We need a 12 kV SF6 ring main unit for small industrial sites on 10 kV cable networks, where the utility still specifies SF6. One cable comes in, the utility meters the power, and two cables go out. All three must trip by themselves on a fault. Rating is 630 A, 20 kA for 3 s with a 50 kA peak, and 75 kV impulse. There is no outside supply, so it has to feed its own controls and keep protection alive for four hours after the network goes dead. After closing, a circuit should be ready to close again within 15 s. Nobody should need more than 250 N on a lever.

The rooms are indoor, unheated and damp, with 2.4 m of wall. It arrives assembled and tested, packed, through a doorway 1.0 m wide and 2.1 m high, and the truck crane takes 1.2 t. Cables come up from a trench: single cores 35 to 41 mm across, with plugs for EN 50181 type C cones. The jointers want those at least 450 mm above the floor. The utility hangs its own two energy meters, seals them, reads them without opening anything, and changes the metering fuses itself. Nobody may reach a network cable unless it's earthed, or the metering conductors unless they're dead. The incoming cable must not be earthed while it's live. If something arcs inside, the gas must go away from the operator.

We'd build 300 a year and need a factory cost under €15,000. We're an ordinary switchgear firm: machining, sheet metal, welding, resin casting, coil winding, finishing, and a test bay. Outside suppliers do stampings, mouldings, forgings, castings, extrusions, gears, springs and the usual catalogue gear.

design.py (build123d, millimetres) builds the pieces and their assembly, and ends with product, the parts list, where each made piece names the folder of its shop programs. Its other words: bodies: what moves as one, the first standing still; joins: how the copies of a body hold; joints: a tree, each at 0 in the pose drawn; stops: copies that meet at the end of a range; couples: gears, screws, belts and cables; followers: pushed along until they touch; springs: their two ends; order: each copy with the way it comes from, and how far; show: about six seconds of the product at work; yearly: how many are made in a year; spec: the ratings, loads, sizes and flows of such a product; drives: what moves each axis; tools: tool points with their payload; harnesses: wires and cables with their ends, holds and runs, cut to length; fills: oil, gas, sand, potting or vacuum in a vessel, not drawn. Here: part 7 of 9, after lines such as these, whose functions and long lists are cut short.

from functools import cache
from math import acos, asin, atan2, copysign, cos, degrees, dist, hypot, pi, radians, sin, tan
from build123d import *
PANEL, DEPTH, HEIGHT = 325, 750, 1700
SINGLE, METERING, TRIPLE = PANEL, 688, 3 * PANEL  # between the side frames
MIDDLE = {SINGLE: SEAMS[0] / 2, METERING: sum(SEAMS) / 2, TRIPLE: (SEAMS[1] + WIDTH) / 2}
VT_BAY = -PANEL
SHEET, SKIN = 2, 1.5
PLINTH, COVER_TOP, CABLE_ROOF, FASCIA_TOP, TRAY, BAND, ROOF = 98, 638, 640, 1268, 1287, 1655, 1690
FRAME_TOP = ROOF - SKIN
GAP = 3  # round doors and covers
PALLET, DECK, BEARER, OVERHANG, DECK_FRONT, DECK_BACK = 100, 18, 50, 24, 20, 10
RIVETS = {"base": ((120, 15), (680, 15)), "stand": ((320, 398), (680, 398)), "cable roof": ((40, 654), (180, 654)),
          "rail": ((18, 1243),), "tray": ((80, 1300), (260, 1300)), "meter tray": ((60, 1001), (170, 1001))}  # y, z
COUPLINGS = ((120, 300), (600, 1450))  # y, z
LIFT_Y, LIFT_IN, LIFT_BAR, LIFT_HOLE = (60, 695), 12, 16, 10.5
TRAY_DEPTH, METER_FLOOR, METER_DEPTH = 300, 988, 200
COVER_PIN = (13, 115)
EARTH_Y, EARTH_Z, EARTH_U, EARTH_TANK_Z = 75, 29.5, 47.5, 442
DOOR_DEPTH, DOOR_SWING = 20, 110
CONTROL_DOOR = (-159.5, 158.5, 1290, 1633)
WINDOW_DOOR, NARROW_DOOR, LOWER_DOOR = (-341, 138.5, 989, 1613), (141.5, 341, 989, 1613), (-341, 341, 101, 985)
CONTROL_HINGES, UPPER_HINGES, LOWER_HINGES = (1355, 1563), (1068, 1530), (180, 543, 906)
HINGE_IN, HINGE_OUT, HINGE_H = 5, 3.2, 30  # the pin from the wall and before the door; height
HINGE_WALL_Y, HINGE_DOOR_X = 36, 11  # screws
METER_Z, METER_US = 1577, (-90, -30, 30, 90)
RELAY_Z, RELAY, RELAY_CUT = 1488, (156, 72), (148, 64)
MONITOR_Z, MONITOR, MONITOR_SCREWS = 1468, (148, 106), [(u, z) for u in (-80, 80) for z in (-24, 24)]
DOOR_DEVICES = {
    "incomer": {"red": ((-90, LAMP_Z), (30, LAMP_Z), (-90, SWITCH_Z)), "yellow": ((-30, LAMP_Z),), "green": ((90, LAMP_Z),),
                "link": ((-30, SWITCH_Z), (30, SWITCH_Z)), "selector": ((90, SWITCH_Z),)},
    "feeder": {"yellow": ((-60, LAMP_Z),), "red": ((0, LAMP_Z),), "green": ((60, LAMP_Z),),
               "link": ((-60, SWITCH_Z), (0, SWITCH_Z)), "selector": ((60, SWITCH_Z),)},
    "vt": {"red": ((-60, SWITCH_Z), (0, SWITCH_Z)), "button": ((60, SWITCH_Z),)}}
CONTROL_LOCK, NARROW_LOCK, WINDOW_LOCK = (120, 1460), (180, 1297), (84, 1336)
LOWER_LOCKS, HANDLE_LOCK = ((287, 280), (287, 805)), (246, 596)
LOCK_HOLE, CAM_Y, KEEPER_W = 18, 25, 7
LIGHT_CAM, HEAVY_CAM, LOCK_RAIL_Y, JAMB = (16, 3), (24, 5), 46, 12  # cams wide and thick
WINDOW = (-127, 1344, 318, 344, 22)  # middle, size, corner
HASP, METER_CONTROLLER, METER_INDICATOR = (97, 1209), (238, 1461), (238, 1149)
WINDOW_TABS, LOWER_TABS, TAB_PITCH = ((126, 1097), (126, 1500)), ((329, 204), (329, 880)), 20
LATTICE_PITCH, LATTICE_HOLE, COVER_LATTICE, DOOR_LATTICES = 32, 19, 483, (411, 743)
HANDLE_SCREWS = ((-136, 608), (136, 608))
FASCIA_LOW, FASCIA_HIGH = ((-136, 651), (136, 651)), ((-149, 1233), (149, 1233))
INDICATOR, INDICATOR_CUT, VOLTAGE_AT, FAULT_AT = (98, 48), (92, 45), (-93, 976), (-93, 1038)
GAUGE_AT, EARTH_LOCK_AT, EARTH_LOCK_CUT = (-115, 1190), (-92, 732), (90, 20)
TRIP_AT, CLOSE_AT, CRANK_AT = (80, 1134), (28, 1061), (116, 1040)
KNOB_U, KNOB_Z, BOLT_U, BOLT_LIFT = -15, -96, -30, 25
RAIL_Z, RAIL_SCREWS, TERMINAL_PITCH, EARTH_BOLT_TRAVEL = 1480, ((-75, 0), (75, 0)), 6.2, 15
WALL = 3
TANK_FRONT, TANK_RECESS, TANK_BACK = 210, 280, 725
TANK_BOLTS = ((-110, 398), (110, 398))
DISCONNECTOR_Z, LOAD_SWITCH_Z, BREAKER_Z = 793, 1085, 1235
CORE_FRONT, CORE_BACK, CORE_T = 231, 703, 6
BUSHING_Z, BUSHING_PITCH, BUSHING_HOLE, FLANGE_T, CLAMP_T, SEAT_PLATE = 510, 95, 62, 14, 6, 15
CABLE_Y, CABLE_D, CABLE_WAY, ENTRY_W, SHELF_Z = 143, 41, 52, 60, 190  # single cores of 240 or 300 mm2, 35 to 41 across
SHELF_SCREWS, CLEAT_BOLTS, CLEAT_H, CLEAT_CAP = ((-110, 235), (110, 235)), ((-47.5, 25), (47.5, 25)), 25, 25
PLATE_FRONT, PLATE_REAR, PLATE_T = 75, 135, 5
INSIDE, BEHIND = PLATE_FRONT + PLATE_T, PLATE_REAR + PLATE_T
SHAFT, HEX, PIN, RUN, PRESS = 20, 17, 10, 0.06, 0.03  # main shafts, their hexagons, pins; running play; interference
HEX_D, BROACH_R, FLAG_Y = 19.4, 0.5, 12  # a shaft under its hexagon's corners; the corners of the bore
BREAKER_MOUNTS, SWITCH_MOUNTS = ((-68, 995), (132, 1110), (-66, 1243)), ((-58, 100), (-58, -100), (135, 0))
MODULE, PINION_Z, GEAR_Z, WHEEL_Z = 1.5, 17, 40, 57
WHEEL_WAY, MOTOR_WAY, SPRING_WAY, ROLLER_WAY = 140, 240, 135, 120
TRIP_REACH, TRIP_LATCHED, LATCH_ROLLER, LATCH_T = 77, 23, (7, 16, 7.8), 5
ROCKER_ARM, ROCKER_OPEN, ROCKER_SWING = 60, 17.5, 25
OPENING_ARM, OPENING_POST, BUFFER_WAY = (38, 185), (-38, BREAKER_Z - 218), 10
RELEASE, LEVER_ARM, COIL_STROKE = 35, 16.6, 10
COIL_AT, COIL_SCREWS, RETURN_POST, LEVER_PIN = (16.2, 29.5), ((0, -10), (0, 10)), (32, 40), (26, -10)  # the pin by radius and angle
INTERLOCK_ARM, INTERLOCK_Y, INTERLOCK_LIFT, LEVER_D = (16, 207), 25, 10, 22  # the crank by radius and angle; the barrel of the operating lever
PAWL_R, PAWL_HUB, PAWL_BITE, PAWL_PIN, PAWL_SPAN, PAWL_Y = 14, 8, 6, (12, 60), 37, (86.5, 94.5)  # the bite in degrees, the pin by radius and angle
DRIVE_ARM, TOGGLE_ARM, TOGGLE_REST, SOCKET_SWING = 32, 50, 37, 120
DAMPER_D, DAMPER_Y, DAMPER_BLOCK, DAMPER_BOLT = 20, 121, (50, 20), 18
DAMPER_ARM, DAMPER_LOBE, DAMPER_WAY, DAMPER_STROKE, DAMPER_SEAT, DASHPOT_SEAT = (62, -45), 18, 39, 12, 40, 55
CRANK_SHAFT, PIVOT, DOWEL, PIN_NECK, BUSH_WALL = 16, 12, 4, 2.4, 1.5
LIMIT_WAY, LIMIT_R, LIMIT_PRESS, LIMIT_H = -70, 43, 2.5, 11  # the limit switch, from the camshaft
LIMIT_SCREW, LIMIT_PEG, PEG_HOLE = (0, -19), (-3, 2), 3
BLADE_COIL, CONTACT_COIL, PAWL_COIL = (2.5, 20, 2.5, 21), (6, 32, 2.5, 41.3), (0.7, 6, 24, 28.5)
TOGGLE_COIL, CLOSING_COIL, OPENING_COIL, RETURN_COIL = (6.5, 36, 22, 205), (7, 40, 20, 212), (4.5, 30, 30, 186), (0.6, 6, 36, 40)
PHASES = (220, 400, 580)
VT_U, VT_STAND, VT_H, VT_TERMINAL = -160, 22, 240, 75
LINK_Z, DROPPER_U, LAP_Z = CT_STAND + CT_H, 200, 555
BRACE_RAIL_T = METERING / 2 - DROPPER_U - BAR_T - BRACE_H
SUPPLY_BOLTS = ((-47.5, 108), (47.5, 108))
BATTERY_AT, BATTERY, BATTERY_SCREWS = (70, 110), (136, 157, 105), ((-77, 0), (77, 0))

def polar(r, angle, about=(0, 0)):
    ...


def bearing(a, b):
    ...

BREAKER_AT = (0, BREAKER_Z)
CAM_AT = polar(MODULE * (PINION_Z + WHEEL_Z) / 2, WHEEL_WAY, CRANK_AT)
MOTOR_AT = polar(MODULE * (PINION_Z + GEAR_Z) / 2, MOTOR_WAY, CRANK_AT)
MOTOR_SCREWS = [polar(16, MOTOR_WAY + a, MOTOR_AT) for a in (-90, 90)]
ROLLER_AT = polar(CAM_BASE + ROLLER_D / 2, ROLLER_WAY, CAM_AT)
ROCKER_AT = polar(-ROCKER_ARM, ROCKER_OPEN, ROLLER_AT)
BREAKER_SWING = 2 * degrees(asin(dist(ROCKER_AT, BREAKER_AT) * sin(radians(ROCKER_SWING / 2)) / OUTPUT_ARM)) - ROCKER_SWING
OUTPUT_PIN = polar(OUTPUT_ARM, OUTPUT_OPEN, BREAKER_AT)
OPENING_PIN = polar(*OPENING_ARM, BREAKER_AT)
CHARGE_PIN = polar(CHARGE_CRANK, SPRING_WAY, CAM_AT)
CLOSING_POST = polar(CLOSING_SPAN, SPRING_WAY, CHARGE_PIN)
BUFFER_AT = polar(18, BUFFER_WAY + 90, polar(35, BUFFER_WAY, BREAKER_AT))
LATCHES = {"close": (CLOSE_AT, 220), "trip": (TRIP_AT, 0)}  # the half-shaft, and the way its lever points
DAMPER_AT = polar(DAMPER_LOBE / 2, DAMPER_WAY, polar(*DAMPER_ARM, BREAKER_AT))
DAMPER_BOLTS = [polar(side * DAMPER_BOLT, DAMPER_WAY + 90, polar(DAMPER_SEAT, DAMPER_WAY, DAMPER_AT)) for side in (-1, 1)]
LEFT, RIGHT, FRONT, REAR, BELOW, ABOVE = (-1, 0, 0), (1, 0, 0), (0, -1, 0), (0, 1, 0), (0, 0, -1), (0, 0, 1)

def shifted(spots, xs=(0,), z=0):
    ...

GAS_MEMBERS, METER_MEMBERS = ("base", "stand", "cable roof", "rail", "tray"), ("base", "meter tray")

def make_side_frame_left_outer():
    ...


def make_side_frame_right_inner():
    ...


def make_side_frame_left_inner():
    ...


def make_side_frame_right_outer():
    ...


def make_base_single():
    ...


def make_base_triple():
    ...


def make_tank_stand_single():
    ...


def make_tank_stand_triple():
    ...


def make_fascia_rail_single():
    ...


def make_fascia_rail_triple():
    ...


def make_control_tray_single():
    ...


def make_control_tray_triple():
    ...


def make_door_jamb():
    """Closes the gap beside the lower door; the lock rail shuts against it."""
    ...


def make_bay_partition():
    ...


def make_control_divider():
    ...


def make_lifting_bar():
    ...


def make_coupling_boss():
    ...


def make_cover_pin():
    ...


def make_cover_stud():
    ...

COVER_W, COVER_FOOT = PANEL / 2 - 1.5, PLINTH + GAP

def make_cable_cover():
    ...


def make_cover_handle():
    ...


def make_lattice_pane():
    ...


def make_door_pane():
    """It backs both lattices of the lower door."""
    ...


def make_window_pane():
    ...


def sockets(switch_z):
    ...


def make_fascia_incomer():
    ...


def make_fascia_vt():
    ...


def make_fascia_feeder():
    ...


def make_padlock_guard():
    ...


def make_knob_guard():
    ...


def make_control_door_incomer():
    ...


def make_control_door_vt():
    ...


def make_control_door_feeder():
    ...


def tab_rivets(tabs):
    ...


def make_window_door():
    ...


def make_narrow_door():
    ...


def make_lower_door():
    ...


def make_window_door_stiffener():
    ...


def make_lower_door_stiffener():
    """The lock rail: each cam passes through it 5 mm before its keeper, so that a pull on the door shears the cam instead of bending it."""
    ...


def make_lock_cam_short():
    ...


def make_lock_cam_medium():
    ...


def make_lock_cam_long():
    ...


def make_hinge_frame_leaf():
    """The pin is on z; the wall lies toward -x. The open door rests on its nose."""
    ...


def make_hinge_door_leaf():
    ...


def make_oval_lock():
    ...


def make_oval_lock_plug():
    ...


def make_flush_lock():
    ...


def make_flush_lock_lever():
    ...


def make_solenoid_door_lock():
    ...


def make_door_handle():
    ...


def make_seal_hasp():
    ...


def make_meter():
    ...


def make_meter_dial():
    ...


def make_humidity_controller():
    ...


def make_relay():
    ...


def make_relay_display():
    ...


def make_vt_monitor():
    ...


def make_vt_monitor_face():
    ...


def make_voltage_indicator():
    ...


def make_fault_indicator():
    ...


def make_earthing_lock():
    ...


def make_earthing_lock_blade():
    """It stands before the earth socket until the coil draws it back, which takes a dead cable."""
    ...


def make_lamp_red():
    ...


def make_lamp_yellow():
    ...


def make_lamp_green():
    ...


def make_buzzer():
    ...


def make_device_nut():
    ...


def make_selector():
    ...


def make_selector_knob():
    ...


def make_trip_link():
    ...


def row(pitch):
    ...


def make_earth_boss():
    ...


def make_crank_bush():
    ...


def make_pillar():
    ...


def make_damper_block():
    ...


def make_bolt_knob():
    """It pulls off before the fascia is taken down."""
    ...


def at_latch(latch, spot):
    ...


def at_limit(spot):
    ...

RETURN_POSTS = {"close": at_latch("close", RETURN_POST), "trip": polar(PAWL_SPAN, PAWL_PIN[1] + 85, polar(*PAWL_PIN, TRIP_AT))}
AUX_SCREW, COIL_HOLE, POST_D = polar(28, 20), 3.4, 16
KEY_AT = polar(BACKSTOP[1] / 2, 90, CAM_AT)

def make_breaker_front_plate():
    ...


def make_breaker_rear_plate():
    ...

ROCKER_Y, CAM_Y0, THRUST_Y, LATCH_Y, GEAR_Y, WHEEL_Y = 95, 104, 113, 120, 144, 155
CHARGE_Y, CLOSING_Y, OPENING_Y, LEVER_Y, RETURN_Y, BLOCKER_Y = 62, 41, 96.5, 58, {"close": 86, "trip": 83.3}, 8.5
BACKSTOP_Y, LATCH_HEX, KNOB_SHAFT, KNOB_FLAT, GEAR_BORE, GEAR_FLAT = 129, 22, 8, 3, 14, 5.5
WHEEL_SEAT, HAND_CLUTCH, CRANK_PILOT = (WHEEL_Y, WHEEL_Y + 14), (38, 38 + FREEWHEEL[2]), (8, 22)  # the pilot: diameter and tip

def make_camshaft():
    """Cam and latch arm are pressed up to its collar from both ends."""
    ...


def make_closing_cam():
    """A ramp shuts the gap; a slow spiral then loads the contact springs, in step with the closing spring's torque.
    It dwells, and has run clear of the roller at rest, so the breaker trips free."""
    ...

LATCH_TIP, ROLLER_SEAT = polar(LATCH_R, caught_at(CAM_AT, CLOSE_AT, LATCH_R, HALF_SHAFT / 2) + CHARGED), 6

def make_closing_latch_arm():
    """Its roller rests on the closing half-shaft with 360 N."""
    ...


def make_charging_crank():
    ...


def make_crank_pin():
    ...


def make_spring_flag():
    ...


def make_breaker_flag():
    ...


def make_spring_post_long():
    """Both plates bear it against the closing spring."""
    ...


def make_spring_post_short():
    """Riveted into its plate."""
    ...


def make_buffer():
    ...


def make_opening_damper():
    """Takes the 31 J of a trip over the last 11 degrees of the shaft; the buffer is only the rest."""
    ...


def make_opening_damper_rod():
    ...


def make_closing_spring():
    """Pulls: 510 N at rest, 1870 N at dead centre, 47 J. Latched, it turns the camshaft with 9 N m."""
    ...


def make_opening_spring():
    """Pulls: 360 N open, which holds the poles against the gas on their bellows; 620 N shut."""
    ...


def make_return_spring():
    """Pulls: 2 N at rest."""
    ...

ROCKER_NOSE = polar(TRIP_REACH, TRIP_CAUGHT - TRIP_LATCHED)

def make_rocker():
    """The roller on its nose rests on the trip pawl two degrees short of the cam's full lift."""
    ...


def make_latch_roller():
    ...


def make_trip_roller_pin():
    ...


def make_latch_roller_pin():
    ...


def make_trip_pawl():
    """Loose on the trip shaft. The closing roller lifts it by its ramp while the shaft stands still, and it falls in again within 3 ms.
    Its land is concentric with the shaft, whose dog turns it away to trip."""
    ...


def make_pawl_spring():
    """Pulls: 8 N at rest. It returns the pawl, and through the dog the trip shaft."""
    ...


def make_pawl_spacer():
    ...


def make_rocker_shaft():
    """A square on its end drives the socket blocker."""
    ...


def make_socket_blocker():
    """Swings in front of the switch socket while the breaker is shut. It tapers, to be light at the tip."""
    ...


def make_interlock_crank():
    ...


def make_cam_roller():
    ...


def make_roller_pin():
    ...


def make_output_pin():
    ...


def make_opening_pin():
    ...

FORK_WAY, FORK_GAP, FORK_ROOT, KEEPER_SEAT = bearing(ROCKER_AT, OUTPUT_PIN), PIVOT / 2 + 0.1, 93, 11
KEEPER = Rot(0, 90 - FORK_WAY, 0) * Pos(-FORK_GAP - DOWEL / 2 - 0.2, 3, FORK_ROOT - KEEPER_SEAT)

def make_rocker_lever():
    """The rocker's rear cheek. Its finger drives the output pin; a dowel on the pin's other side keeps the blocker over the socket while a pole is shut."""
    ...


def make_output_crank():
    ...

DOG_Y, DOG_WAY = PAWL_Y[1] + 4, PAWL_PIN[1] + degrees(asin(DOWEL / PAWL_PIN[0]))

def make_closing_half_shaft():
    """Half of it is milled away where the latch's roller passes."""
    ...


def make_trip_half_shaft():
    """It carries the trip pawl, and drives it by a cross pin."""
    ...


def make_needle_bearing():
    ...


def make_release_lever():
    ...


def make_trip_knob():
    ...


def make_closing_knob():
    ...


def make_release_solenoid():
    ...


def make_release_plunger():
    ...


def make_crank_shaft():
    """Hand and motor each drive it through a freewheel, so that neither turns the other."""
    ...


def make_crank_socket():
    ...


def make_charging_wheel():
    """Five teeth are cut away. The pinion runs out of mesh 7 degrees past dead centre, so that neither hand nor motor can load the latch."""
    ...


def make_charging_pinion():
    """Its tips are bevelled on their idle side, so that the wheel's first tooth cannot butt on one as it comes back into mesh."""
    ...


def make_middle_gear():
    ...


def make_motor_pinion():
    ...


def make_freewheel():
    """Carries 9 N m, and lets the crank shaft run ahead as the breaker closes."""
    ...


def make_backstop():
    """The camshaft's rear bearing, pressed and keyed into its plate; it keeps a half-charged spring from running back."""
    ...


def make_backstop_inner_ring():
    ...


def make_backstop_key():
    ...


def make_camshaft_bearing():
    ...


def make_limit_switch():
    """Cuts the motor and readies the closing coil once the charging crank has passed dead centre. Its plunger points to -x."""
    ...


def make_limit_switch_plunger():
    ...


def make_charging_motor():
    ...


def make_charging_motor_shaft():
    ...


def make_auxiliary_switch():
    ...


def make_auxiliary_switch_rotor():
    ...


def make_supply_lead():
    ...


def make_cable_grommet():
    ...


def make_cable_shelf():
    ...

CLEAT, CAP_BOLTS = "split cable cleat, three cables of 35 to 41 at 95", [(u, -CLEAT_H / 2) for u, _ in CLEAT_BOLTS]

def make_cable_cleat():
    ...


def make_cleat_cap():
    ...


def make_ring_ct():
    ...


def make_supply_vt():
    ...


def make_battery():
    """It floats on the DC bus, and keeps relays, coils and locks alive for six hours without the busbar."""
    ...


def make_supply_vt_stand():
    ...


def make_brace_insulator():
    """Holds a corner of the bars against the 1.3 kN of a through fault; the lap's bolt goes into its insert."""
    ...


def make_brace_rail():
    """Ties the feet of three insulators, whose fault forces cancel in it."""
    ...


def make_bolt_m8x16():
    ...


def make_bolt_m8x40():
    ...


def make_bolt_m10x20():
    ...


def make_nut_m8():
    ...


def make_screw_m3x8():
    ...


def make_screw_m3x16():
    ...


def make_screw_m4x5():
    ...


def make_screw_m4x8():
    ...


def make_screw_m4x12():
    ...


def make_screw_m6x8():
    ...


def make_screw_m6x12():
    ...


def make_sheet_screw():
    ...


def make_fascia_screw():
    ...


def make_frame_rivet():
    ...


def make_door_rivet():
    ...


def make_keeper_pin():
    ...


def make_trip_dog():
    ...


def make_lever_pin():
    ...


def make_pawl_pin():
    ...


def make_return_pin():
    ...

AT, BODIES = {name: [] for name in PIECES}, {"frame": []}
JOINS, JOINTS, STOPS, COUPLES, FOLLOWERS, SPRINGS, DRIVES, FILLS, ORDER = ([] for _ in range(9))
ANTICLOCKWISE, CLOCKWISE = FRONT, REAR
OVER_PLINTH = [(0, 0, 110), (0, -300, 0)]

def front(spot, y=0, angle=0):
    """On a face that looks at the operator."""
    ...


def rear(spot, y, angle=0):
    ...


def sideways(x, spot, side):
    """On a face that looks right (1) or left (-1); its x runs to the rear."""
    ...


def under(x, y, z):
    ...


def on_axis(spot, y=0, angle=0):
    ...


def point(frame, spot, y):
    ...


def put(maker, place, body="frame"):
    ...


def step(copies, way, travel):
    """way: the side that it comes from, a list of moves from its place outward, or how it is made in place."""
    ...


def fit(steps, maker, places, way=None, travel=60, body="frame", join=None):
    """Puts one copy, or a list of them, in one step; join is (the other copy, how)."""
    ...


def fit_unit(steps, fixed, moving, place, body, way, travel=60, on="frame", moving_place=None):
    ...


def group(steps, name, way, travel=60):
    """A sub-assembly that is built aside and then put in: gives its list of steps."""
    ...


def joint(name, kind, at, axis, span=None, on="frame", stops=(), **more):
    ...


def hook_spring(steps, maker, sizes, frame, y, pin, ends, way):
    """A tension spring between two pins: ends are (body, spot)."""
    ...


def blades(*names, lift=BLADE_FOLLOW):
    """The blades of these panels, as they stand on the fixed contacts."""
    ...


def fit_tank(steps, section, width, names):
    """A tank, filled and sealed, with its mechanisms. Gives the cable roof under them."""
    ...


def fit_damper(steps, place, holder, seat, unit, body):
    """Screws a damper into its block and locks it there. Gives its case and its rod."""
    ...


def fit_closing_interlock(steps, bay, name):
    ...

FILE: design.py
def fit_breaker_mechanism(steps, bay, name, shaft):
    main, cam_body, rocker_body = f"{name} breaker", f"{name} charge", f"{name} rocker"
    crank_body, motor_body, limit_body = f"{name} crank", f"{name} motor", f"{name} limit switch"
    sub = group(steps, f"{name} gear plate", FRONT, 200)
    plate = fit(sub, make_breaker_rear_plate, bay * Pos(0, PLATE_REAR, 0))
    backstop = fit_unit(sub, make_backstop, make_backstop_inner_ring, bay * rear(CAM_AT, BACKSTOP_Y), cam_body, FRONT)
    fit(sub, make_backstop_key, bay * rear(KEY_AT, PLATE_REAR - 1.5), FRONT, join=(plate, "glue"))  # retaining compound
    fit(sub, make_crank_bush, bay * front(CRANK_AT, PLATE_REAR), FRONT, join=(plate, "press"))
    fit(sub, make_needle_bearing, [bay * rear(centre, PLATE_REAR) for centre, _ in LATCHES.values()], REAR, join=(plate, "press"))
    fit(sub, make_spring_post_long, bay * on_axis(CLOSING_POST), FRONT, join=(plate, "press"))
    post = fit(sub, make_spring_post_short, bay * front(BUFFER_AT, PLATE_REAR), FRONT, join=(plate, "stake"))
    buffer = fit(sub, make_buffer, bay * front(BUFFER_AT, PLATE_REAR - 4), FRONT, join=(post, "press"))
    damper_body, out = f"{name} damper", polar(-1, DAMPER_WAY)
    damper = fit_damper(group(sub, damper_body, FRONT), bay * on_axis(DAMPER_AT, DAMPER_Y, DAMPER_WAY - 90), make_damper_block, DAMPER_SEAT,
                        (make_opening_damper, make_opening_damper_rod), damper_body)
    fit(sub, make_bolt_m8x16, [bay * rear(spot, BEHIND) for spot in DAMPER_BOLTS], REAR)
    joint(damper_body, "slide", point(bay, polar(DAMPER_SEAT, DAMPER_WAY, DAMPER_AT), DAMPER_Y), (out[0], 0, out[1]), [0, DAMPER_STROKE])
    motor = fit_unit(sub, make_charging_motor, make_charging_motor_shaft, bay * rear(MOTOR_AT, PLATE_REAR, MOTOR_WAY), motor_body, FRONT,
                     moving_place=bay * on_axis(MOTOR_AT, PLATE_REAR))
    fit(sub, make_screw_m4x12, [bay * rear(spot, BEHIND) for spot in MOTOR_SCREWS], REAR)
    output = fit(sub, make_output_crank, bay * on_axis(BREAKER_AT), FRONT, 160, main, (shaft, "press"))
    output_pin = fit(sub, make_output_pin, bay * on_axis(OUTPUT_PIN), FRONT, 160, main, (output, "press"))
    fit(sub, make_opening_pin, bay * on_axis(OPENING_PIN), FRONT, 160, main, (output, "press"))
    links, nose = group(sub, f"{name} linkage", FRONT, 160), bay * on_axis(ROCKER_AT) * on_axis(ROCKER_NOSE, ROCKER_Y)
    rocker = fit(links, make_rocker, bay * on_axis(ROCKER_AT, ROCKER_Y), body=rocker_body)
    trip_roller = fit(links, make_latch_roller, nose, FRONT, body=rocker_body)
    fit(links, make_trip_roller_pin, nose, FRONT, body=rocker_body, join=(rocker, "press"))
    pivot = fit(links, make_rocker_shaft, bay * on_axis(ROCKER_AT), FRONT, 100, rocker_body, (rocker, "press"))
    axle = fit(links, make_roller_pin, bay * on_axis(ROLLER_AT), REAR, body=rocker_body, join=(rocker, "press"))
    roller = fit(links, make_cam_roller, bay * on_axis(ROLLER_AT), REAR, body=rocker_body)
    thrust = fit(links, make_rocker_lever, bay * on_axis(ROCKER_AT, THRUST_Y), REAR, body=rocker_body, join=(axle, "press"))
    JOINS.append([thrust, pivot, "press"])
    out = polar(1, FORK_WAY)
    fit(links, make_keeper_pin, bay * on_axis(ROCKER_AT, THRUST_Y) * KEEPER, (out[0], 0, out[1]), 40, rocker_body, (thrust, "press"))
    cam_steps = group(links, f"{name} camshaft", BELOW, 100)
    camshaft = fit(cam_steps, make_camshaft, bay * on_axis(CAM_AT), body=cam_body)
    JOINS.extend([seat, race, "press"] for seat, race in zip((plate, camshaft), backstop))
    cam = fit(cam_steps, make_closing_cam, bay * on_axis(CAM_AT, CAM_Y0), FRONT, body=cam_body, join=(camshaft, "press"))
    latch_arm = fit(cam_steps, make_closing_latch_arm, bay * on_axis(CAM_AT, LATCH_Y), REAR, body=cam_body, join=(camshaft, "press"))
    tip = bay * on_axis(CAM_AT) * on_axis(LATCH_TIP, LATCH_Y + LATCH_T) * Rot(180, 0, 0)
    fit(cam_steps, make_latch_roller, tip, REAR, body=cam_body)
    fit(cam_steps, make_latch_roller_pin, tip, REAR, body=cam_body, join=(latch_arm, "press"))
    crank_shaft = fit(sub, make_crank_shaft, bay * on_axis(CRANK_AT), FRONT, 160, crank_body)
    freewheel = fit(sub, make_freewheel, bay * on_axis(CRANK_AT, GEAR_Y - 0.5), REAR, body=crank_body, join=(crank_shaft, "press"))
    middle = fit(sub, make_middle_gear, bay * on_axis(CRANK_AT, GEAR_Y), REAR, body=crank_body, join=(freewheel, "press"))
    motor_pinion = fit(sub, make_motor_pinion, bay * on_axis(MOTOR_AT, GEAR_Y), REAR, body=motor_body, join=(motor[1], "glue"))
    pinion = fit(sub, make_charging_pinion, bay * on_axis(CRANK_AT, WHEEL_Y), REAR, body=crank_body, join=(crank_shaft, "glue"))
    wheel = fit(sub, make_charging_wheel, bay * on_axis(CAM_AT, WHEEL_Y), REAR, body=cam_body, join=(camshaft, "press"))
    fit(steps, make_pillar, [bay * on_axis(spot) for spot in BREAKER_MOUNTS], FRONT, 180)

    half_shafts = {"close": fit(steps, make_closing_half_shaft, bay * on_axis(CLOSE_AT, angle=LATCHES["close"][1]), FRONT, 160, f"{name} close latch")}
    trip_body, pawl_body, trip, out = f"{name} trip latch", f"{name} trip pawl", bay * on_axis(TRIP_AT), polar(1, DOG_WAY)
    sub = group(steps, f"{name} trip shaft", FRONT, 160)
    half_shafts["trip"] = fit(sub, make_trip_half_shaft, trip, body=trip_body)
    dog = fit(sub, make_trip_dog, trip * on_axis(polar(-5, DOG_WAY), DOG_Y, DOG_WAY - 90), (out[0], 0, out[1]), 30, trip_body, (half_shafts["trip"], "press"))
    pawl = fit(sub, make_trip_pawl, trip, FRONT, 110, pawl_body)
    pawl_pin = fit(sub, make_pawl_pin, trip * front(polar(*PAWL_PIN), RETURN_Y["trip"] + 18), FRONT, 110, pawl_body, (pawl, "press"))
    fit(sub, make_pawl_spacer, trip * Pos(0, INSIDE + 0.25, 0), FRONT, 110, trip_body)

    sub = group(steps, f"{name} coil plate", FRONT, 130)
    plate = fit(sub, make_breaker_front_plate, bay * Pos(0, PLATE_FRONT, 0))
    fit(sub, make_camshaft_bearing, bay * rear(CAM_AT, INSIDE), REAR, join=(plate, "press"))
    fit(sub, make_crank_bush, bay * rear(CRANK_AT, INSIDE), REAR, join=(plate, "press"))
    fit(sub, make_spring_post_short, bay * rear(OPENING_POST, INSIDE), REAR, join=(plate, "stake"))
    fit(sub, make_needle_bearing, [bay * front(centre, INSIDE) for centre, _ in LATCHES.values()], FRONT, join=(plate, "press"))
    fit(sub, make_return_pin, [bay * rear(RETURN_POSTS[latch], RETURN_Y[latch] - 10) for latch in LATCHES], REAR, join=(plate, "press"))
    limit = fit_unit(sub, make_limit_switch, make_limit_switch_plunger, bay * front(at_limit((0, 0)), PLATE_FRONT, LIMIT_WAY), limit_body, FRONT)
    fit(sub, make_screw_m3x16, bay * front(at_limit(LIMIT_SCREW), PLATE_FRONT - LIMIT_H), FRONT)
    coils = {}
    for latch, (centre, way) in LATCHES.items():
        coils[latch] = fit_unit(sub, make_release_solenoid, make_release_plunger, bay * front(at_latch(latch, COIL_AT), PLATE_FRONT, way), f"{name} {latch} coil", FRONT)
        fit(sub, make_screw_m3x8, [bay * rear(at_latch(latch, spot), INSIDE) for spot in shifted(COIL_SCREWS, COIL_AT[:1], COIL_AT[1])], REAR)
    fit(steps, make_bolt_m8x16, [bay * front(spot, PLATE_FRONT) for spot in BREAKER_MOUNTS], FRONT, 110)
    hook_spring(steps, make_opening_spring, OPENING_COIL, bay, OPENING_Y, PIN, [("frame", OPENING_POST), (main, OPENING_PIN)], [(-10, 0, 0)])

    for (latch, (centre, way)), knob in zip(LATCHES.items(), (make_closing_knob, make_trip_knob)):
        body, coil_body, pin_at, push = f"{name} {latch} latch", f"{name} {latch} coil", at_latch(latch, polar(*LEVER_PIN)), polar(1, way - 90)
        sub = group(steps, f"{body} lever", FRONT, 110)
        lever = fit(sub, make_release_lever, bay * on_axis(centre, LEVER_Y, way), body=body, join=(half_shafts[latch], "press"))
        pin = fit(sub, make_lever_pin, bay * rear(pin_at, LEVER_Y), REAR, body=body, join=(lever, "press"))
        FOLLOWERS.append({"joint": body, "between": [lever, coils[latch][1]], "toward": -1})
        if latch == "close":
            hook_spring(steps, make_return_spring, RETURN_COIL, bay, RETURN_Y[latch], PIN_NECK, [("frame", RETURN_POSTS[latch]), (body, pin_at)], [(0, 10, 0)])
            fit(steps, make_interlock_crank, bay * on_axis(centre, INTERLOCK_Y, way), FRONT, body=body, join=(half_shafts[latch], "press"))
            fit_closing_interlock(steps, bay, name)
        else:
            hook_spring(steps, make_pawl_spring, PAWL_COIL, bay, RETURN_Y[latch], PIN_NECK, [("frame", RETURN_POSTS[latch]), (pawl_body, polar(*PAWL_PIN, centre))], [(0, 0, 10)])
        fit(steps, knob, bay * front(centre, 0, way), FRONT, body=body, join=(half_shafts[latch], "press"))
        joint(coil_body, "slide", point(bay, at_latch(latch, COIL_AT), PLATE_FRONT - 13), (push[0], 0, push[1]), [0, COIL_STROKE])
        joint(body, "hinge", point(bay, centre, INSIDE), CLOCKWISE, [0, RELEASE], stops=[[pin, plate]] * 2)
        DRIVES.append({"joint": coil_body, "by": coils[latch], "rated": 8, "peak": 25, "speed": 500, "brake": False})

    joint(pawl_body, "hinge", point(bay, TRIP_AT, sum(PAWL_Y) / 2), CLOCKWISE, [0, 25], trip_body, stops=[[pawl_pin, dog]])
    sub = group(steps, f"{name} crank socket", FRONT)
    socket = fit(sub, make_crank_socket, bay * on_axis(CRANK_AT), body=crank_body)
    clutch = fit(sub, make_freewheel, bay * on_axis(CRANK_AT, HAND_CLUTCH[0]), REAR, body=crank_body, join=(socket, "press"))
    JOINS.append([crank_shaft, clutch, "press"])
    sub = group(steps, f"{name} charging crank", FRONT, 100)
    crank = fit(sub, make_charging_crank, bay * on_axis(CAM_AT, CHARGE_Y), body=cam_body, join=(camshaft, "press"))
    fit(sub, make_crank_pin, bay * on_axis(CHARGE_PIN), FRONT, body=cam_body, join=(crank, "press"))
    hook_spring(steps, make_closing_spring, CLOSING_COIL, bay, CLOSING_Y, PIN, [("frame", CLOSING_POST), (cam_body, CHARGE_PIN)], FRONT)
    fit_unit(steps, make_auxiliary_switch, make_auxiliary_switch_rotor, bay * front(BREAKER_AT, PLATE_FRONT), main, FRONT, 100)
    fit(steps, make_screw_m4x8, bay * front(shifted([AUX_SCREW], z=BREAKER_Z)[0], PLATE_FRONT - 3), FRONT, 100)
    for maker, centre, screw, y, body in ((make_spring_flag, CAM_AT, CHARGE_PIN, FLAG_Y, cam_body), (make_breaker_flag, BREAKER_AT, BREAKER_AT, FLAG_Y, main),
                                          (make_socket_blocker, ROCKER_AT, ROCKER_AT, BLOCKER_Y, rocker_body)):
        fit(steps, maker, bay * on_axis(centre, y), [(0, -SHEET - 0.5, 0)], body=body)
        fit(steps, make_screw_m6x8, bay * front(screw, y), FRONT, body=body)

    joint(cam_body, "hinge", point(bay, CAM_AT, PLATE_REAR), CLOCKWISE, after={f"{name} close coil": COIL_STROKE})
    joint(crank_body, "hinge", point(bay, CRANK_AT, PLATE_REAR), CLOCKWISE)
    joint(motor_body, "hinge", point(bay, MOTOR_AT, PLATE_REAR), CLOCKWISE)
    joint(rocker_body, "hinge", point(bay, ROCKER_AT, PLATE_REAR), ANTICLOCKWISE, [0, ROCKER_SWING])
    joint(main, "hinge", point(bay, BREAKER_AT, CORE_FRONT), CLOCKWISE, [0, BREAKER_SWING], stops=[[output, buffer]])
    push = polar(1, LIMIT_WAY)
    joint(limit_body, "slide", point(bay, at_limit((-4, 0)), PLATE_FRONT - 6), (push[0], 0, push[1]), [0, LIMIT_PRESS + 1])
    FOLLOWERS.append({"joint": limit_body, "between": [limit[1], crank], "toward": -1})
    COUPLES.append({"follows": crank_body, "drive": cam_body, "ratio": -WHEEL_Z / PINION_Z, "between": [pinion, wheel]})
    COUPLES.append({"follows": motor_body, "drive": crank_body, "ratio": -GEAR_Z / PINION_Z, "between": [motor_pinion, middle]})
    FOLLOWERS.append({"joint": rocker_body, "between": [roller, cam], "toward": -1})
    FOLLOWERS.append({"joint": main, "between": [output_pin, thrust], "toward": -1})
    FOLLOWERS.append({"joint": damper_body, "between": [damper[1], output], "toward": 1})
    FOLLOWERS.append({"joint": pawl_body, "between": [pawl, trip_roller], "toward": -1})
    ratio = WHEEL_Z * GEAR_Z / PINION_Z**2
    DRIVES.append({"joint": cam_body, "by": motor, "rated": round(5 * ratio * 0.9), "peak": round(10 * ratio * 0.9), "speed": round(360 / ratio), "brake": False})


# ---------------------------------------------------------------- doors and fronts
def fit_lock(steps, sub, frame, door, door_body, body, spot, unit, cam, way=0, turn=ANTICLOCKWISE):
    """An oval lock goes into the door on the bench, its cam once the door hangs. A heavy cam is slid into its slots first, and its lock pushed through it."""
    place = frame * front(spot)
    out = [(0, 35, 0), (0, 0, HEIGHT - spot[1] + 30)] if spot[1] > METER_FLOOR else [(0, 35, 0), (0, 0, 60), (0, DEPTH, 0)]
    if unit == OVAL:
        housing, rotor = fit_unit(sub, *unit, place, body, FRONT, on=door_body)
        fit(steps, cam, place * Rot(0, 0, way), [(0, LIGHT_CAM[1] + 0.3, 0), (polar(-16, way)[0], 0, 0), *out], body=body)
        fit(steps, make_screw_m6x8, frame * rear(spot, CAM_Y + LIGHT_CAM[1]), out, body=body)
    else:
        fit(steps, cam, place, [(-25, 0, 0), *out], body=body)
        housing, rotor = fit_unit(steps, *unit, place, body, FRONT, on=door_body)
        fit(steps, make_screw_m6x12, frame * rear(spot, CAM_Y + HEAVY_CAM[1]), out, body=body)
    JOINS.append([housing, door, "snap"])
    return body, "hinge", point(frame, spot, 0), turn, [0, 90], door_body, [rotor, housing]


def hang_door(steps, sub, frame, body, size, heights, locks, side=-1):
    """Screws the hinges to the door, and the door to the wall on that side."""
    wall = size[side > 0] + side * GAP
    pin = wall - side * HINGE_IN
    for z in heights:
        leaves = fit_unit(sub, make_hinge_frame_leaf, make_hinge_door_leaf, frame * Pos(pin, -HINGE_OUT, z) * Rot(0, 90 + 90 * side, 0), body, FRONT, 100)
    fit(sub, make_screw_m4x5, [frame * rear((pin - side * HINGE_DOOR_X, z), SKIN) for z in heights], REAR, 110, body)
    way = [(30, 0, 0), (0, 0, -60), (0, DEPTH, 0)] if size == LOWER_DOOR else (-side, 0, 0)
    fit(steps, make_sheet_screw, [frame * sideways(wall - side * 2.4, (HINGE_WALL_Y, z), -side) for z in heights], way, 15)
    joint(body, "hinge", point(frame, (pin, heights[-1]), -HINGE_OUT), (0, 0, side), [0, DOOR_SWING], stops=(None, [BODIES[body][0], leaves[0]]), after={lock[0]: 90 for lock in locks})
    for *lock, pair in locks:
        joint(*lock, holds_by=pair)


def snap_in(steps, makers, place, panel, body="frame", travel=130):
    copies = [put(maker, place, body) for maker in makers]
    steps.append(step(copies, FRONT, travel))
    JOINS.append([copies[0], panel, "snap"])


OVAL, FLUSH = (make_oval_lock, make_oval_lock_plug), (make_flush_lock, make_flush_lock_lever)


def fit_control_door(steps, bay, name, kind):
    body, sub = f"{name} door", group(steps, f"{name} control door", FRONT, 130)
    door = fit(sub, {"incomer": make_control_door_incomer, "vt": make_control_door_vt, "feeder": make_control_door_feeder}[kind], bay, body=body)
    lock = fit_lock(steps, sub, bay, door, body, f"{name} lock", CONTROL_LOCK, OVAL, make_lock_cam_short)
    snap_in(sub, [make_humidity_controller], bay * front((METER_US[0], METER_Z)), door, body)
    for u in METER_US[1:]:
        snap_in(sub, [make_meter, make_meter_dial], bay * front((u, METER_Z)), door, body)
    if kind == "vt":
        fit_unit(sub, make_vt_monitor, make_vt_monitor_face, bay * front((0, MONITOR_Z)), body, REAR, 100, on=body)
        fit(sub, make_screw_m3x8, [bay * front(spot) for spot in shifted(MONITOR_SCREWS, z=MONITOR_Z)], FRONT, body=body)
    else:
        snap_in(sub, [make_relay, make_relay_display], bay * front((0, RELAY_Z)), door, body)
    for device, spots in DOOR_DEVICES[kind].items():
        places = [bay * front(spot) for spot in spots]
        if device == "link":
            fit(sub, make_trip_link, places, FRONT, body=body, join=(door, "snap"))
            continue
        if device == "selector":
            pair = fit_unit(sub, make_selector, make_selector_knob, places[0], f"{name} selector", FRONT, 80, on=body)
        else:
            fit(sub, {"red": make_lamp_red, "yellow": make_lamp_yellow, "green": make_lamp_green, "button": make_buzzer}[device], places, FRONT, 80, body)
        fit(sub, make_device_nut, [bay * rear(spot, SKIN) for spot in spots], REAR, 110, body)
    hang_door(steps, sub, bay, body, CONTROL_DOOR, CONTROL_HINGES, [lock])
    for spot in DOOR_DEVICES[kind].get("selector", ()):
        joint(f"{name} selector", "hinge", point(bay, spot, 0), CLOCKWISE, [-60, 60], body, holds_by=pair)


def fit_metering_doors(steps, frame):
    def stiffen(sub, maker, tabs, body):
        angle = fit(sub, maker, frame * Pos(tabs[0][0], 0, 0), REAR, body=body)
        fit(sub, make_door_rivet, [frame * front(spot) for spot in tab_rivets(tabs)], FRONT, body=body, join=(angle, "stake"))

    body, sub = "window door", group(steps, "window door", FRONT, 100)
    door = fit(sub, make_window_door, frame, body=body)
    stiffen(sub, make_window_door_stiffener, WINDOW_TABS, body)
    fit(sub, make_window_pane, frame * rear(WINDOW[:2], SKIN), REAR, body=body, join=(door, "glue"))
    fit(sub, make_seal_hasp, frame * front(HASP), FRONT, body=body)
    fit(sub, make_screw_m4x5, frame * rear(HASP, SKIN), REAR, body=body)
    lock = fit_lock(steps, sub, frame, door, body, "window door lock", WINDOW_LOCK, FLUSH, make_lock_cam_medium)
    hang_door(steps, sub, frame, body, WINDOW_DOOR, UPPER_HINGES, [lock])

    body, sub = "narrow door", group(steps, "narrow door", FRONT, 100)
    door = fit(sub, make_narrow_door, frame, body=body)
    lock = fit_lock(steps, sub, frame, door, body, "narrow door lock", NARROW_LOCK, OVAL, make_lock_cam_short, 180)
    snap_in(sub, [make_humidity_controller], frame * front(METER_CONTROLLER), door, body)
    snap_in(sub, [make_voltage_indicator], frame * front(METER_INDICATOR), door, body)
    hang_door(steps, sub, frame, body, NARROW_DOOR, UPPER_HINGES, [lock], 1)

    body, sub = "lower door", group(steps, "lower door", FRONT, 100)
    door = fit(sub, make_lower_door, frame, body=body)
    stiffen(sub, make_lower_door_stiffener, LOWER_TABS, body)
    fit(sub, make_door_pane, frame * rear((0, sum(DOOR_LATTICES) / 2), SKIN), REAR, body=body, join=(door, "glue"))
    locks = [fit_lock(steps, sub, frame, door, body, f"lower door lock {i + 1}", spot, FLUSH, make_lock_cam_medium) for i, spot in enumerate(LOWER_LOCKS)]
    locks.append(fit_lock(steps, sub, frame, door, body, "lower door handle", HANDLE_LOCK, (make_solenoid_door_lock, make_door_handle), make_lock_cam_long, turn=CLOCKWISE))
    hang_door(steps, sub, frame, body, LOWER_DOOR, LOWER_HINGES, locks)


def fit_fascia(steps, bay, name, kind):
    breaker = kind != "vt"
    z, sub = DISCONNECTOR_Z if breaker else LOAD_SWITCH_Z, group(steps, f"{name} fascia", FRONT, 100)
    sheet = fit(sub, {"incomer": make_fascia_incomer, "vt": make_fascia_vt, "feeder": make_fascia_feeder}[kind], bay)
    fit(sub, make_padlock_guard, [bay * front(spot) for spot in sockets(z) + [CRANK_AT] * breaker], FRONT, join=(sheet, "snap"))
    fit(sub, make_knob_guard, [bay * front(spot) for spot in [TRIP_AT, CLOSE_AT] * breaker], FRONT, join=(sheet, "snap"))
    snap_in(sub, [make_voltage_indicator], bay * front(VOLTAGE_AT), sheet)
    if breaker:
        snap_in(sub, [make_fault_indicator], bay * front(FAULT_AT), sheet)
    if kind == "incomer":
        lock = fit_unit(sub, make_earthing_lock, make_earthing_lock_blade, bay * front(EARTH_LOCK_AT), "earthing lock", (*polar(-1, 28), 0), 160)
        sub[-1]["turn"] = {"at": point(bay, (EARTH_LOCK_AT[0] + 56.5, EARTH_LOCK_AT[1]), 0), "axis": ABOVE, "angle": 28}
        JOINS.append([lock[0], sheet, "snap"])
        joint("earthing lock", "slide", point(bay, EARTH_LOCK_AT, 8.5), LEFT, [0, EARTH_BOLT_TRAVEL], stops=[lock[::-1]] * 2)
        DRIVES.append({"joint": "earthing lock", "by": lock, "rated": 3, "peak": 6, "speed": 200, "brake": False})
    fit(steps, make_fascia_screw, [bay * front(spot) for spot in FASCIA_LOW + FASCIA_HIGH], FRONT)
    body = f"{name} cover bolt"
    fit(steps, make_bolt_knob, bay * front((KNOB_U, z + KNOB_Z)), FRONT, body=body, join=(BODIES[body][0], "press"))


def fit_cable_bay(steps, bay, name, kind, floor):
    """As shipped: the network's cables and their plugs are fitted on site."""
    if kind == "vt":
        fit(steps, make_supply_vt, bay, OVER_PLINTH)
        fit(steps, make_bolt_m8x16, [bay * Pos(u, y, VT_STAND + 5) for u, y in SUPPLY_BOLTS], OVER_PLINTH)
        fit(steps, make_supply_lead, [bay * front((u, BUSHING_Z), TANK_RECESS) for u, _ in row(BUSHING_PITCH)], FRONT, 280)
        battery, over_flange = bay * Pos(*BATTERY_AT, CABLE_ROOF + SHEET), [(0, 0, 40), (0, -200, 0)]
        fit(steps, make_battery, battery, over_flange)
        fit(steps, make_fascia_screw, [battery * Pos(*spot, SHEET) for spot in BATTERY_SCREWS], over_flange)
        return
    fit(steps, make_cable_grommet, bay * Pos(0, CABLE_Y, 0), OVER_PLINTH, join=(floor, "glue"))
    sub = group(steps, f"{name} shelf", FRONT, 300)
    fit(sub, make_cable_shelf, bay)
    fit(sub, make_ring_ct, bay * Pos(0, CABLE_Y, SHELF_Z), ABOVE)
    cleat = bay * Pos(0, CABLE_Y, SHELF_Z - 3)
    fit(sub, make_cable_cleat, cleat, BELOW)
    fit(sub, make_bolt_m8x40, [cleat * under(u, y, -CLEAT_H) for u, y in CLEAT_BOLTS], BELOW)
    fit(sub, make_cleat_cap, cleat, FRONT)
    fit(sub, make_bolt_m8x40, [cleat * front(spot, -CLEAT_CAP) for spot in CAP_BOLTS], FRONT)
    fit(steps, make_fascia_screw, [bay * front(spot, TANK_RECESS - 3) for spot in SHELF_SCREWS], [(0, -20, 0), (0, 0, 60), (0, -300, 0)])


def fit_cable_cover(steps, bay, name, base_copy):
    body, sub = f"{name} cover", group(steps, f"{name} cable cover", [(0, -5, 24), (0, -100, 0)])
    steps[-1]["turn"] = {"at": point(bay, (0, COVER_PIN[1]), COVER_PIN[0]), "axis": RIGHT, "angle": 12}
    cover = fit(sub, make_cable_cover, bay, body=body)
    fit(sub, make_lattice_pane, bay * rear((0, COVER_LATTICE), SHEET), REAR, 100, body, (cover, "glue"))
    fit(sub, make_cover_handle, bay, FRONT, body=body)
    fit(sub, make_sheet_screw, [bay * front(spot, -SHEET) for spot in HANDLE_SCREWS], FRONT, body=body)
    y, z = COVER_PIN
    tilt = bearing((0, COVER_FOOT), (z - COVER_FOOT, COVER_FOOT + y)) - degrees(acos((z - PLINTH) / hypot(y, z - COVER_FOOT)))
    joint(body, "hinge", point(bay, (-COVER_W, z), y), RIGHT, [0, round(tilt, 1)], stops=(None, [cover, base_copy]), holds_by="hand",
          after={**blades(name), f"{name} earth socket": SOCKET_SWING, f"{name} cover bolt": BOLT_LIFT})
    FOLLOWERS.append({"joint": f"{name} feeler", "between": [BODIES[f"{name} feeler"][0], cover], "toward": 1})


def fit_rail(steps, frame, spot, y, rail, *devices):
    """A rail with (maker, place along it) devices."""
    rail = fit(steps, rail, frame * front(spot, y), FRONT, 320)
    fit(steps, make_sheet_screw, [frame * front(screw, y - 1) for screw in shifted(RAIL_SCREWS, spot[:1], spot[1])], FRONT, 320)
    for maker, along in devices:
        fit(steps, maker, frame * front((spot[0] + along, spot[1]), y), FRONT, 320, join=(rail, "snap"))

# ---------------------------------------------------------------- sections
def fit_side_frame(steps, section, width, side, maker, title):
    sub, web = group(steps, f"{title} frame {'left' if side < 0 else 'right'}", (side, 0, 0), 220), side * width / 2
    frame = fit(sub, maker, section * Pos(web, 0, 0))
    fit(sub, make_lifting_bar, section * Pos(web + side * LIFT_IN, 0, FRAME_TOP - SHEET), (side, 0, 0), join=(frame, "weld"))
    if width != METERING:
        fit(sub, make_cover_stud, section * sideways(web, COVER_PIN, side), (side, 0, 0), join=(frame, "weld"))
    else:
        inward, laps = (-side, 0, 0), [(y, LAP_Z) for y in PHASES]
        fit(sub, make_door_jamb, section * Pos(web, 0, sum(LOWER_DOOR[2:]) / 2) * Rot(0, 90 - 90 * side, 0), inward, join=(frame, "weld"))  # spot-welded
        fit(sub, make_brace_rail, section * sideways(web, laps[1], -side), inward, join=(frame, "weld"))
        fit(sub, make_brace_insulator, [section * sideways(web - side * BRACE_RAIL_T, lap, -side) for lap in laps], inward)
        fit(sub, make_bolt_m10x20, [section * sideways(web + side * SHEET, lap, side) for lap in laps], (side, 0, 0))
    if maker in (make_side_frame_right_inner, make_side_frame_left_inner):
        fit(sub, make_coupling_boss, [section * sideways(web + side * SHEET, spot, side) for spot in COUPLINGS], (side, 0, 0), join=(frame, "weld"))
    return frame


def rivet_side(steps, section, width, side, members, sheets):
    """The rivets go in through the side frame and are upset over each member's flange."""
    for member, sheet in zip(members, sheets):
        fit(steps, make_frame_rivet, [section * sideways(side * (width / 2 + SHEET), spot, side) for spot in RIVETS[member]], (side, 0, 0), 30, join=(sheet, "stake"))


def fit_gas_section(steps, width, names):
    single, section, title = width == SINGLE, Pos(MIDDLE[width], 0, PALLET), names[0]
    floor = fit(steps, make_base_single if single else make_base_triple, section)
    fit(steps, make_earth_boss, section * Pos(EARTH_U, EARTH_Y, SHEET), ABOVE, 100, join=(floor, "weld"))
    wall = fit(steps, make_tank_stand_single if single else make_tank_stand_triple, section, ABOVE, 100)
    joints = [] if single else [-PANEL / 2, PANEL / 2]
    if not single:
        fit(steps, make_supply_vt_stand, section * Pos(VT_BAY, 0, 0), ABOVE, 430, join=(floor, "weld"))
    for x in joints:  # spot-welded
        partition = fit(steps, make_bay_partition, section * Pos(x, 0, 0), ABOVE, 650, join=(wall, "weld"))
        fit(steps, make_cover_pin, section * sideways(x, COVER_PIN, 1), RIGHT, 20, join=(partition, "weld"))
    ceiling = fit_tank(group(steps, f"{title} tank", ABOVE, 300), section, width, names)
    fit(steps, make_bolt_m8x16, [section * rear(spot, TANK_BACK + WALL) for spot in TANK_BOLTS], REAR)
    fit(steps, make_nut_m8, [section * front(spot, TANK_BACK - SHEET) for spot in TANK_BOLTS], [(0, -20, 0), (0, 0, -60), (0, 100, 0)])
    left, right = (make_side_frame_left_outer, make_side_frame_right_inner) if single else (make_side_frame_left_inner, make_side_frame_right_outer)
    fit_side_frame(steps, section, width, -1, left, title)
    rail = fit(steps, make_fascia_rail_single if single else make_fascia_rail_triple, section, FRONT)
    sub = group(steps, f"{title} tray", ABOVE, 430)
    tray = fit(sub, make_control_tray_single if single else make_control_tray_triple, section)
    fit(sub, make_control_divider, [section * Pos(x, 0, 0) for x in joints], ABOVE, 410, join=(tray, "weld"))
    fit_side_frame(steps, section, width, 1, right, title)
    for side in (-1, 1):
        rivet_side(steps, section, width, side, GAS_MEMBERS, (floor, wall, ceiling, rail, tray))
    return floor
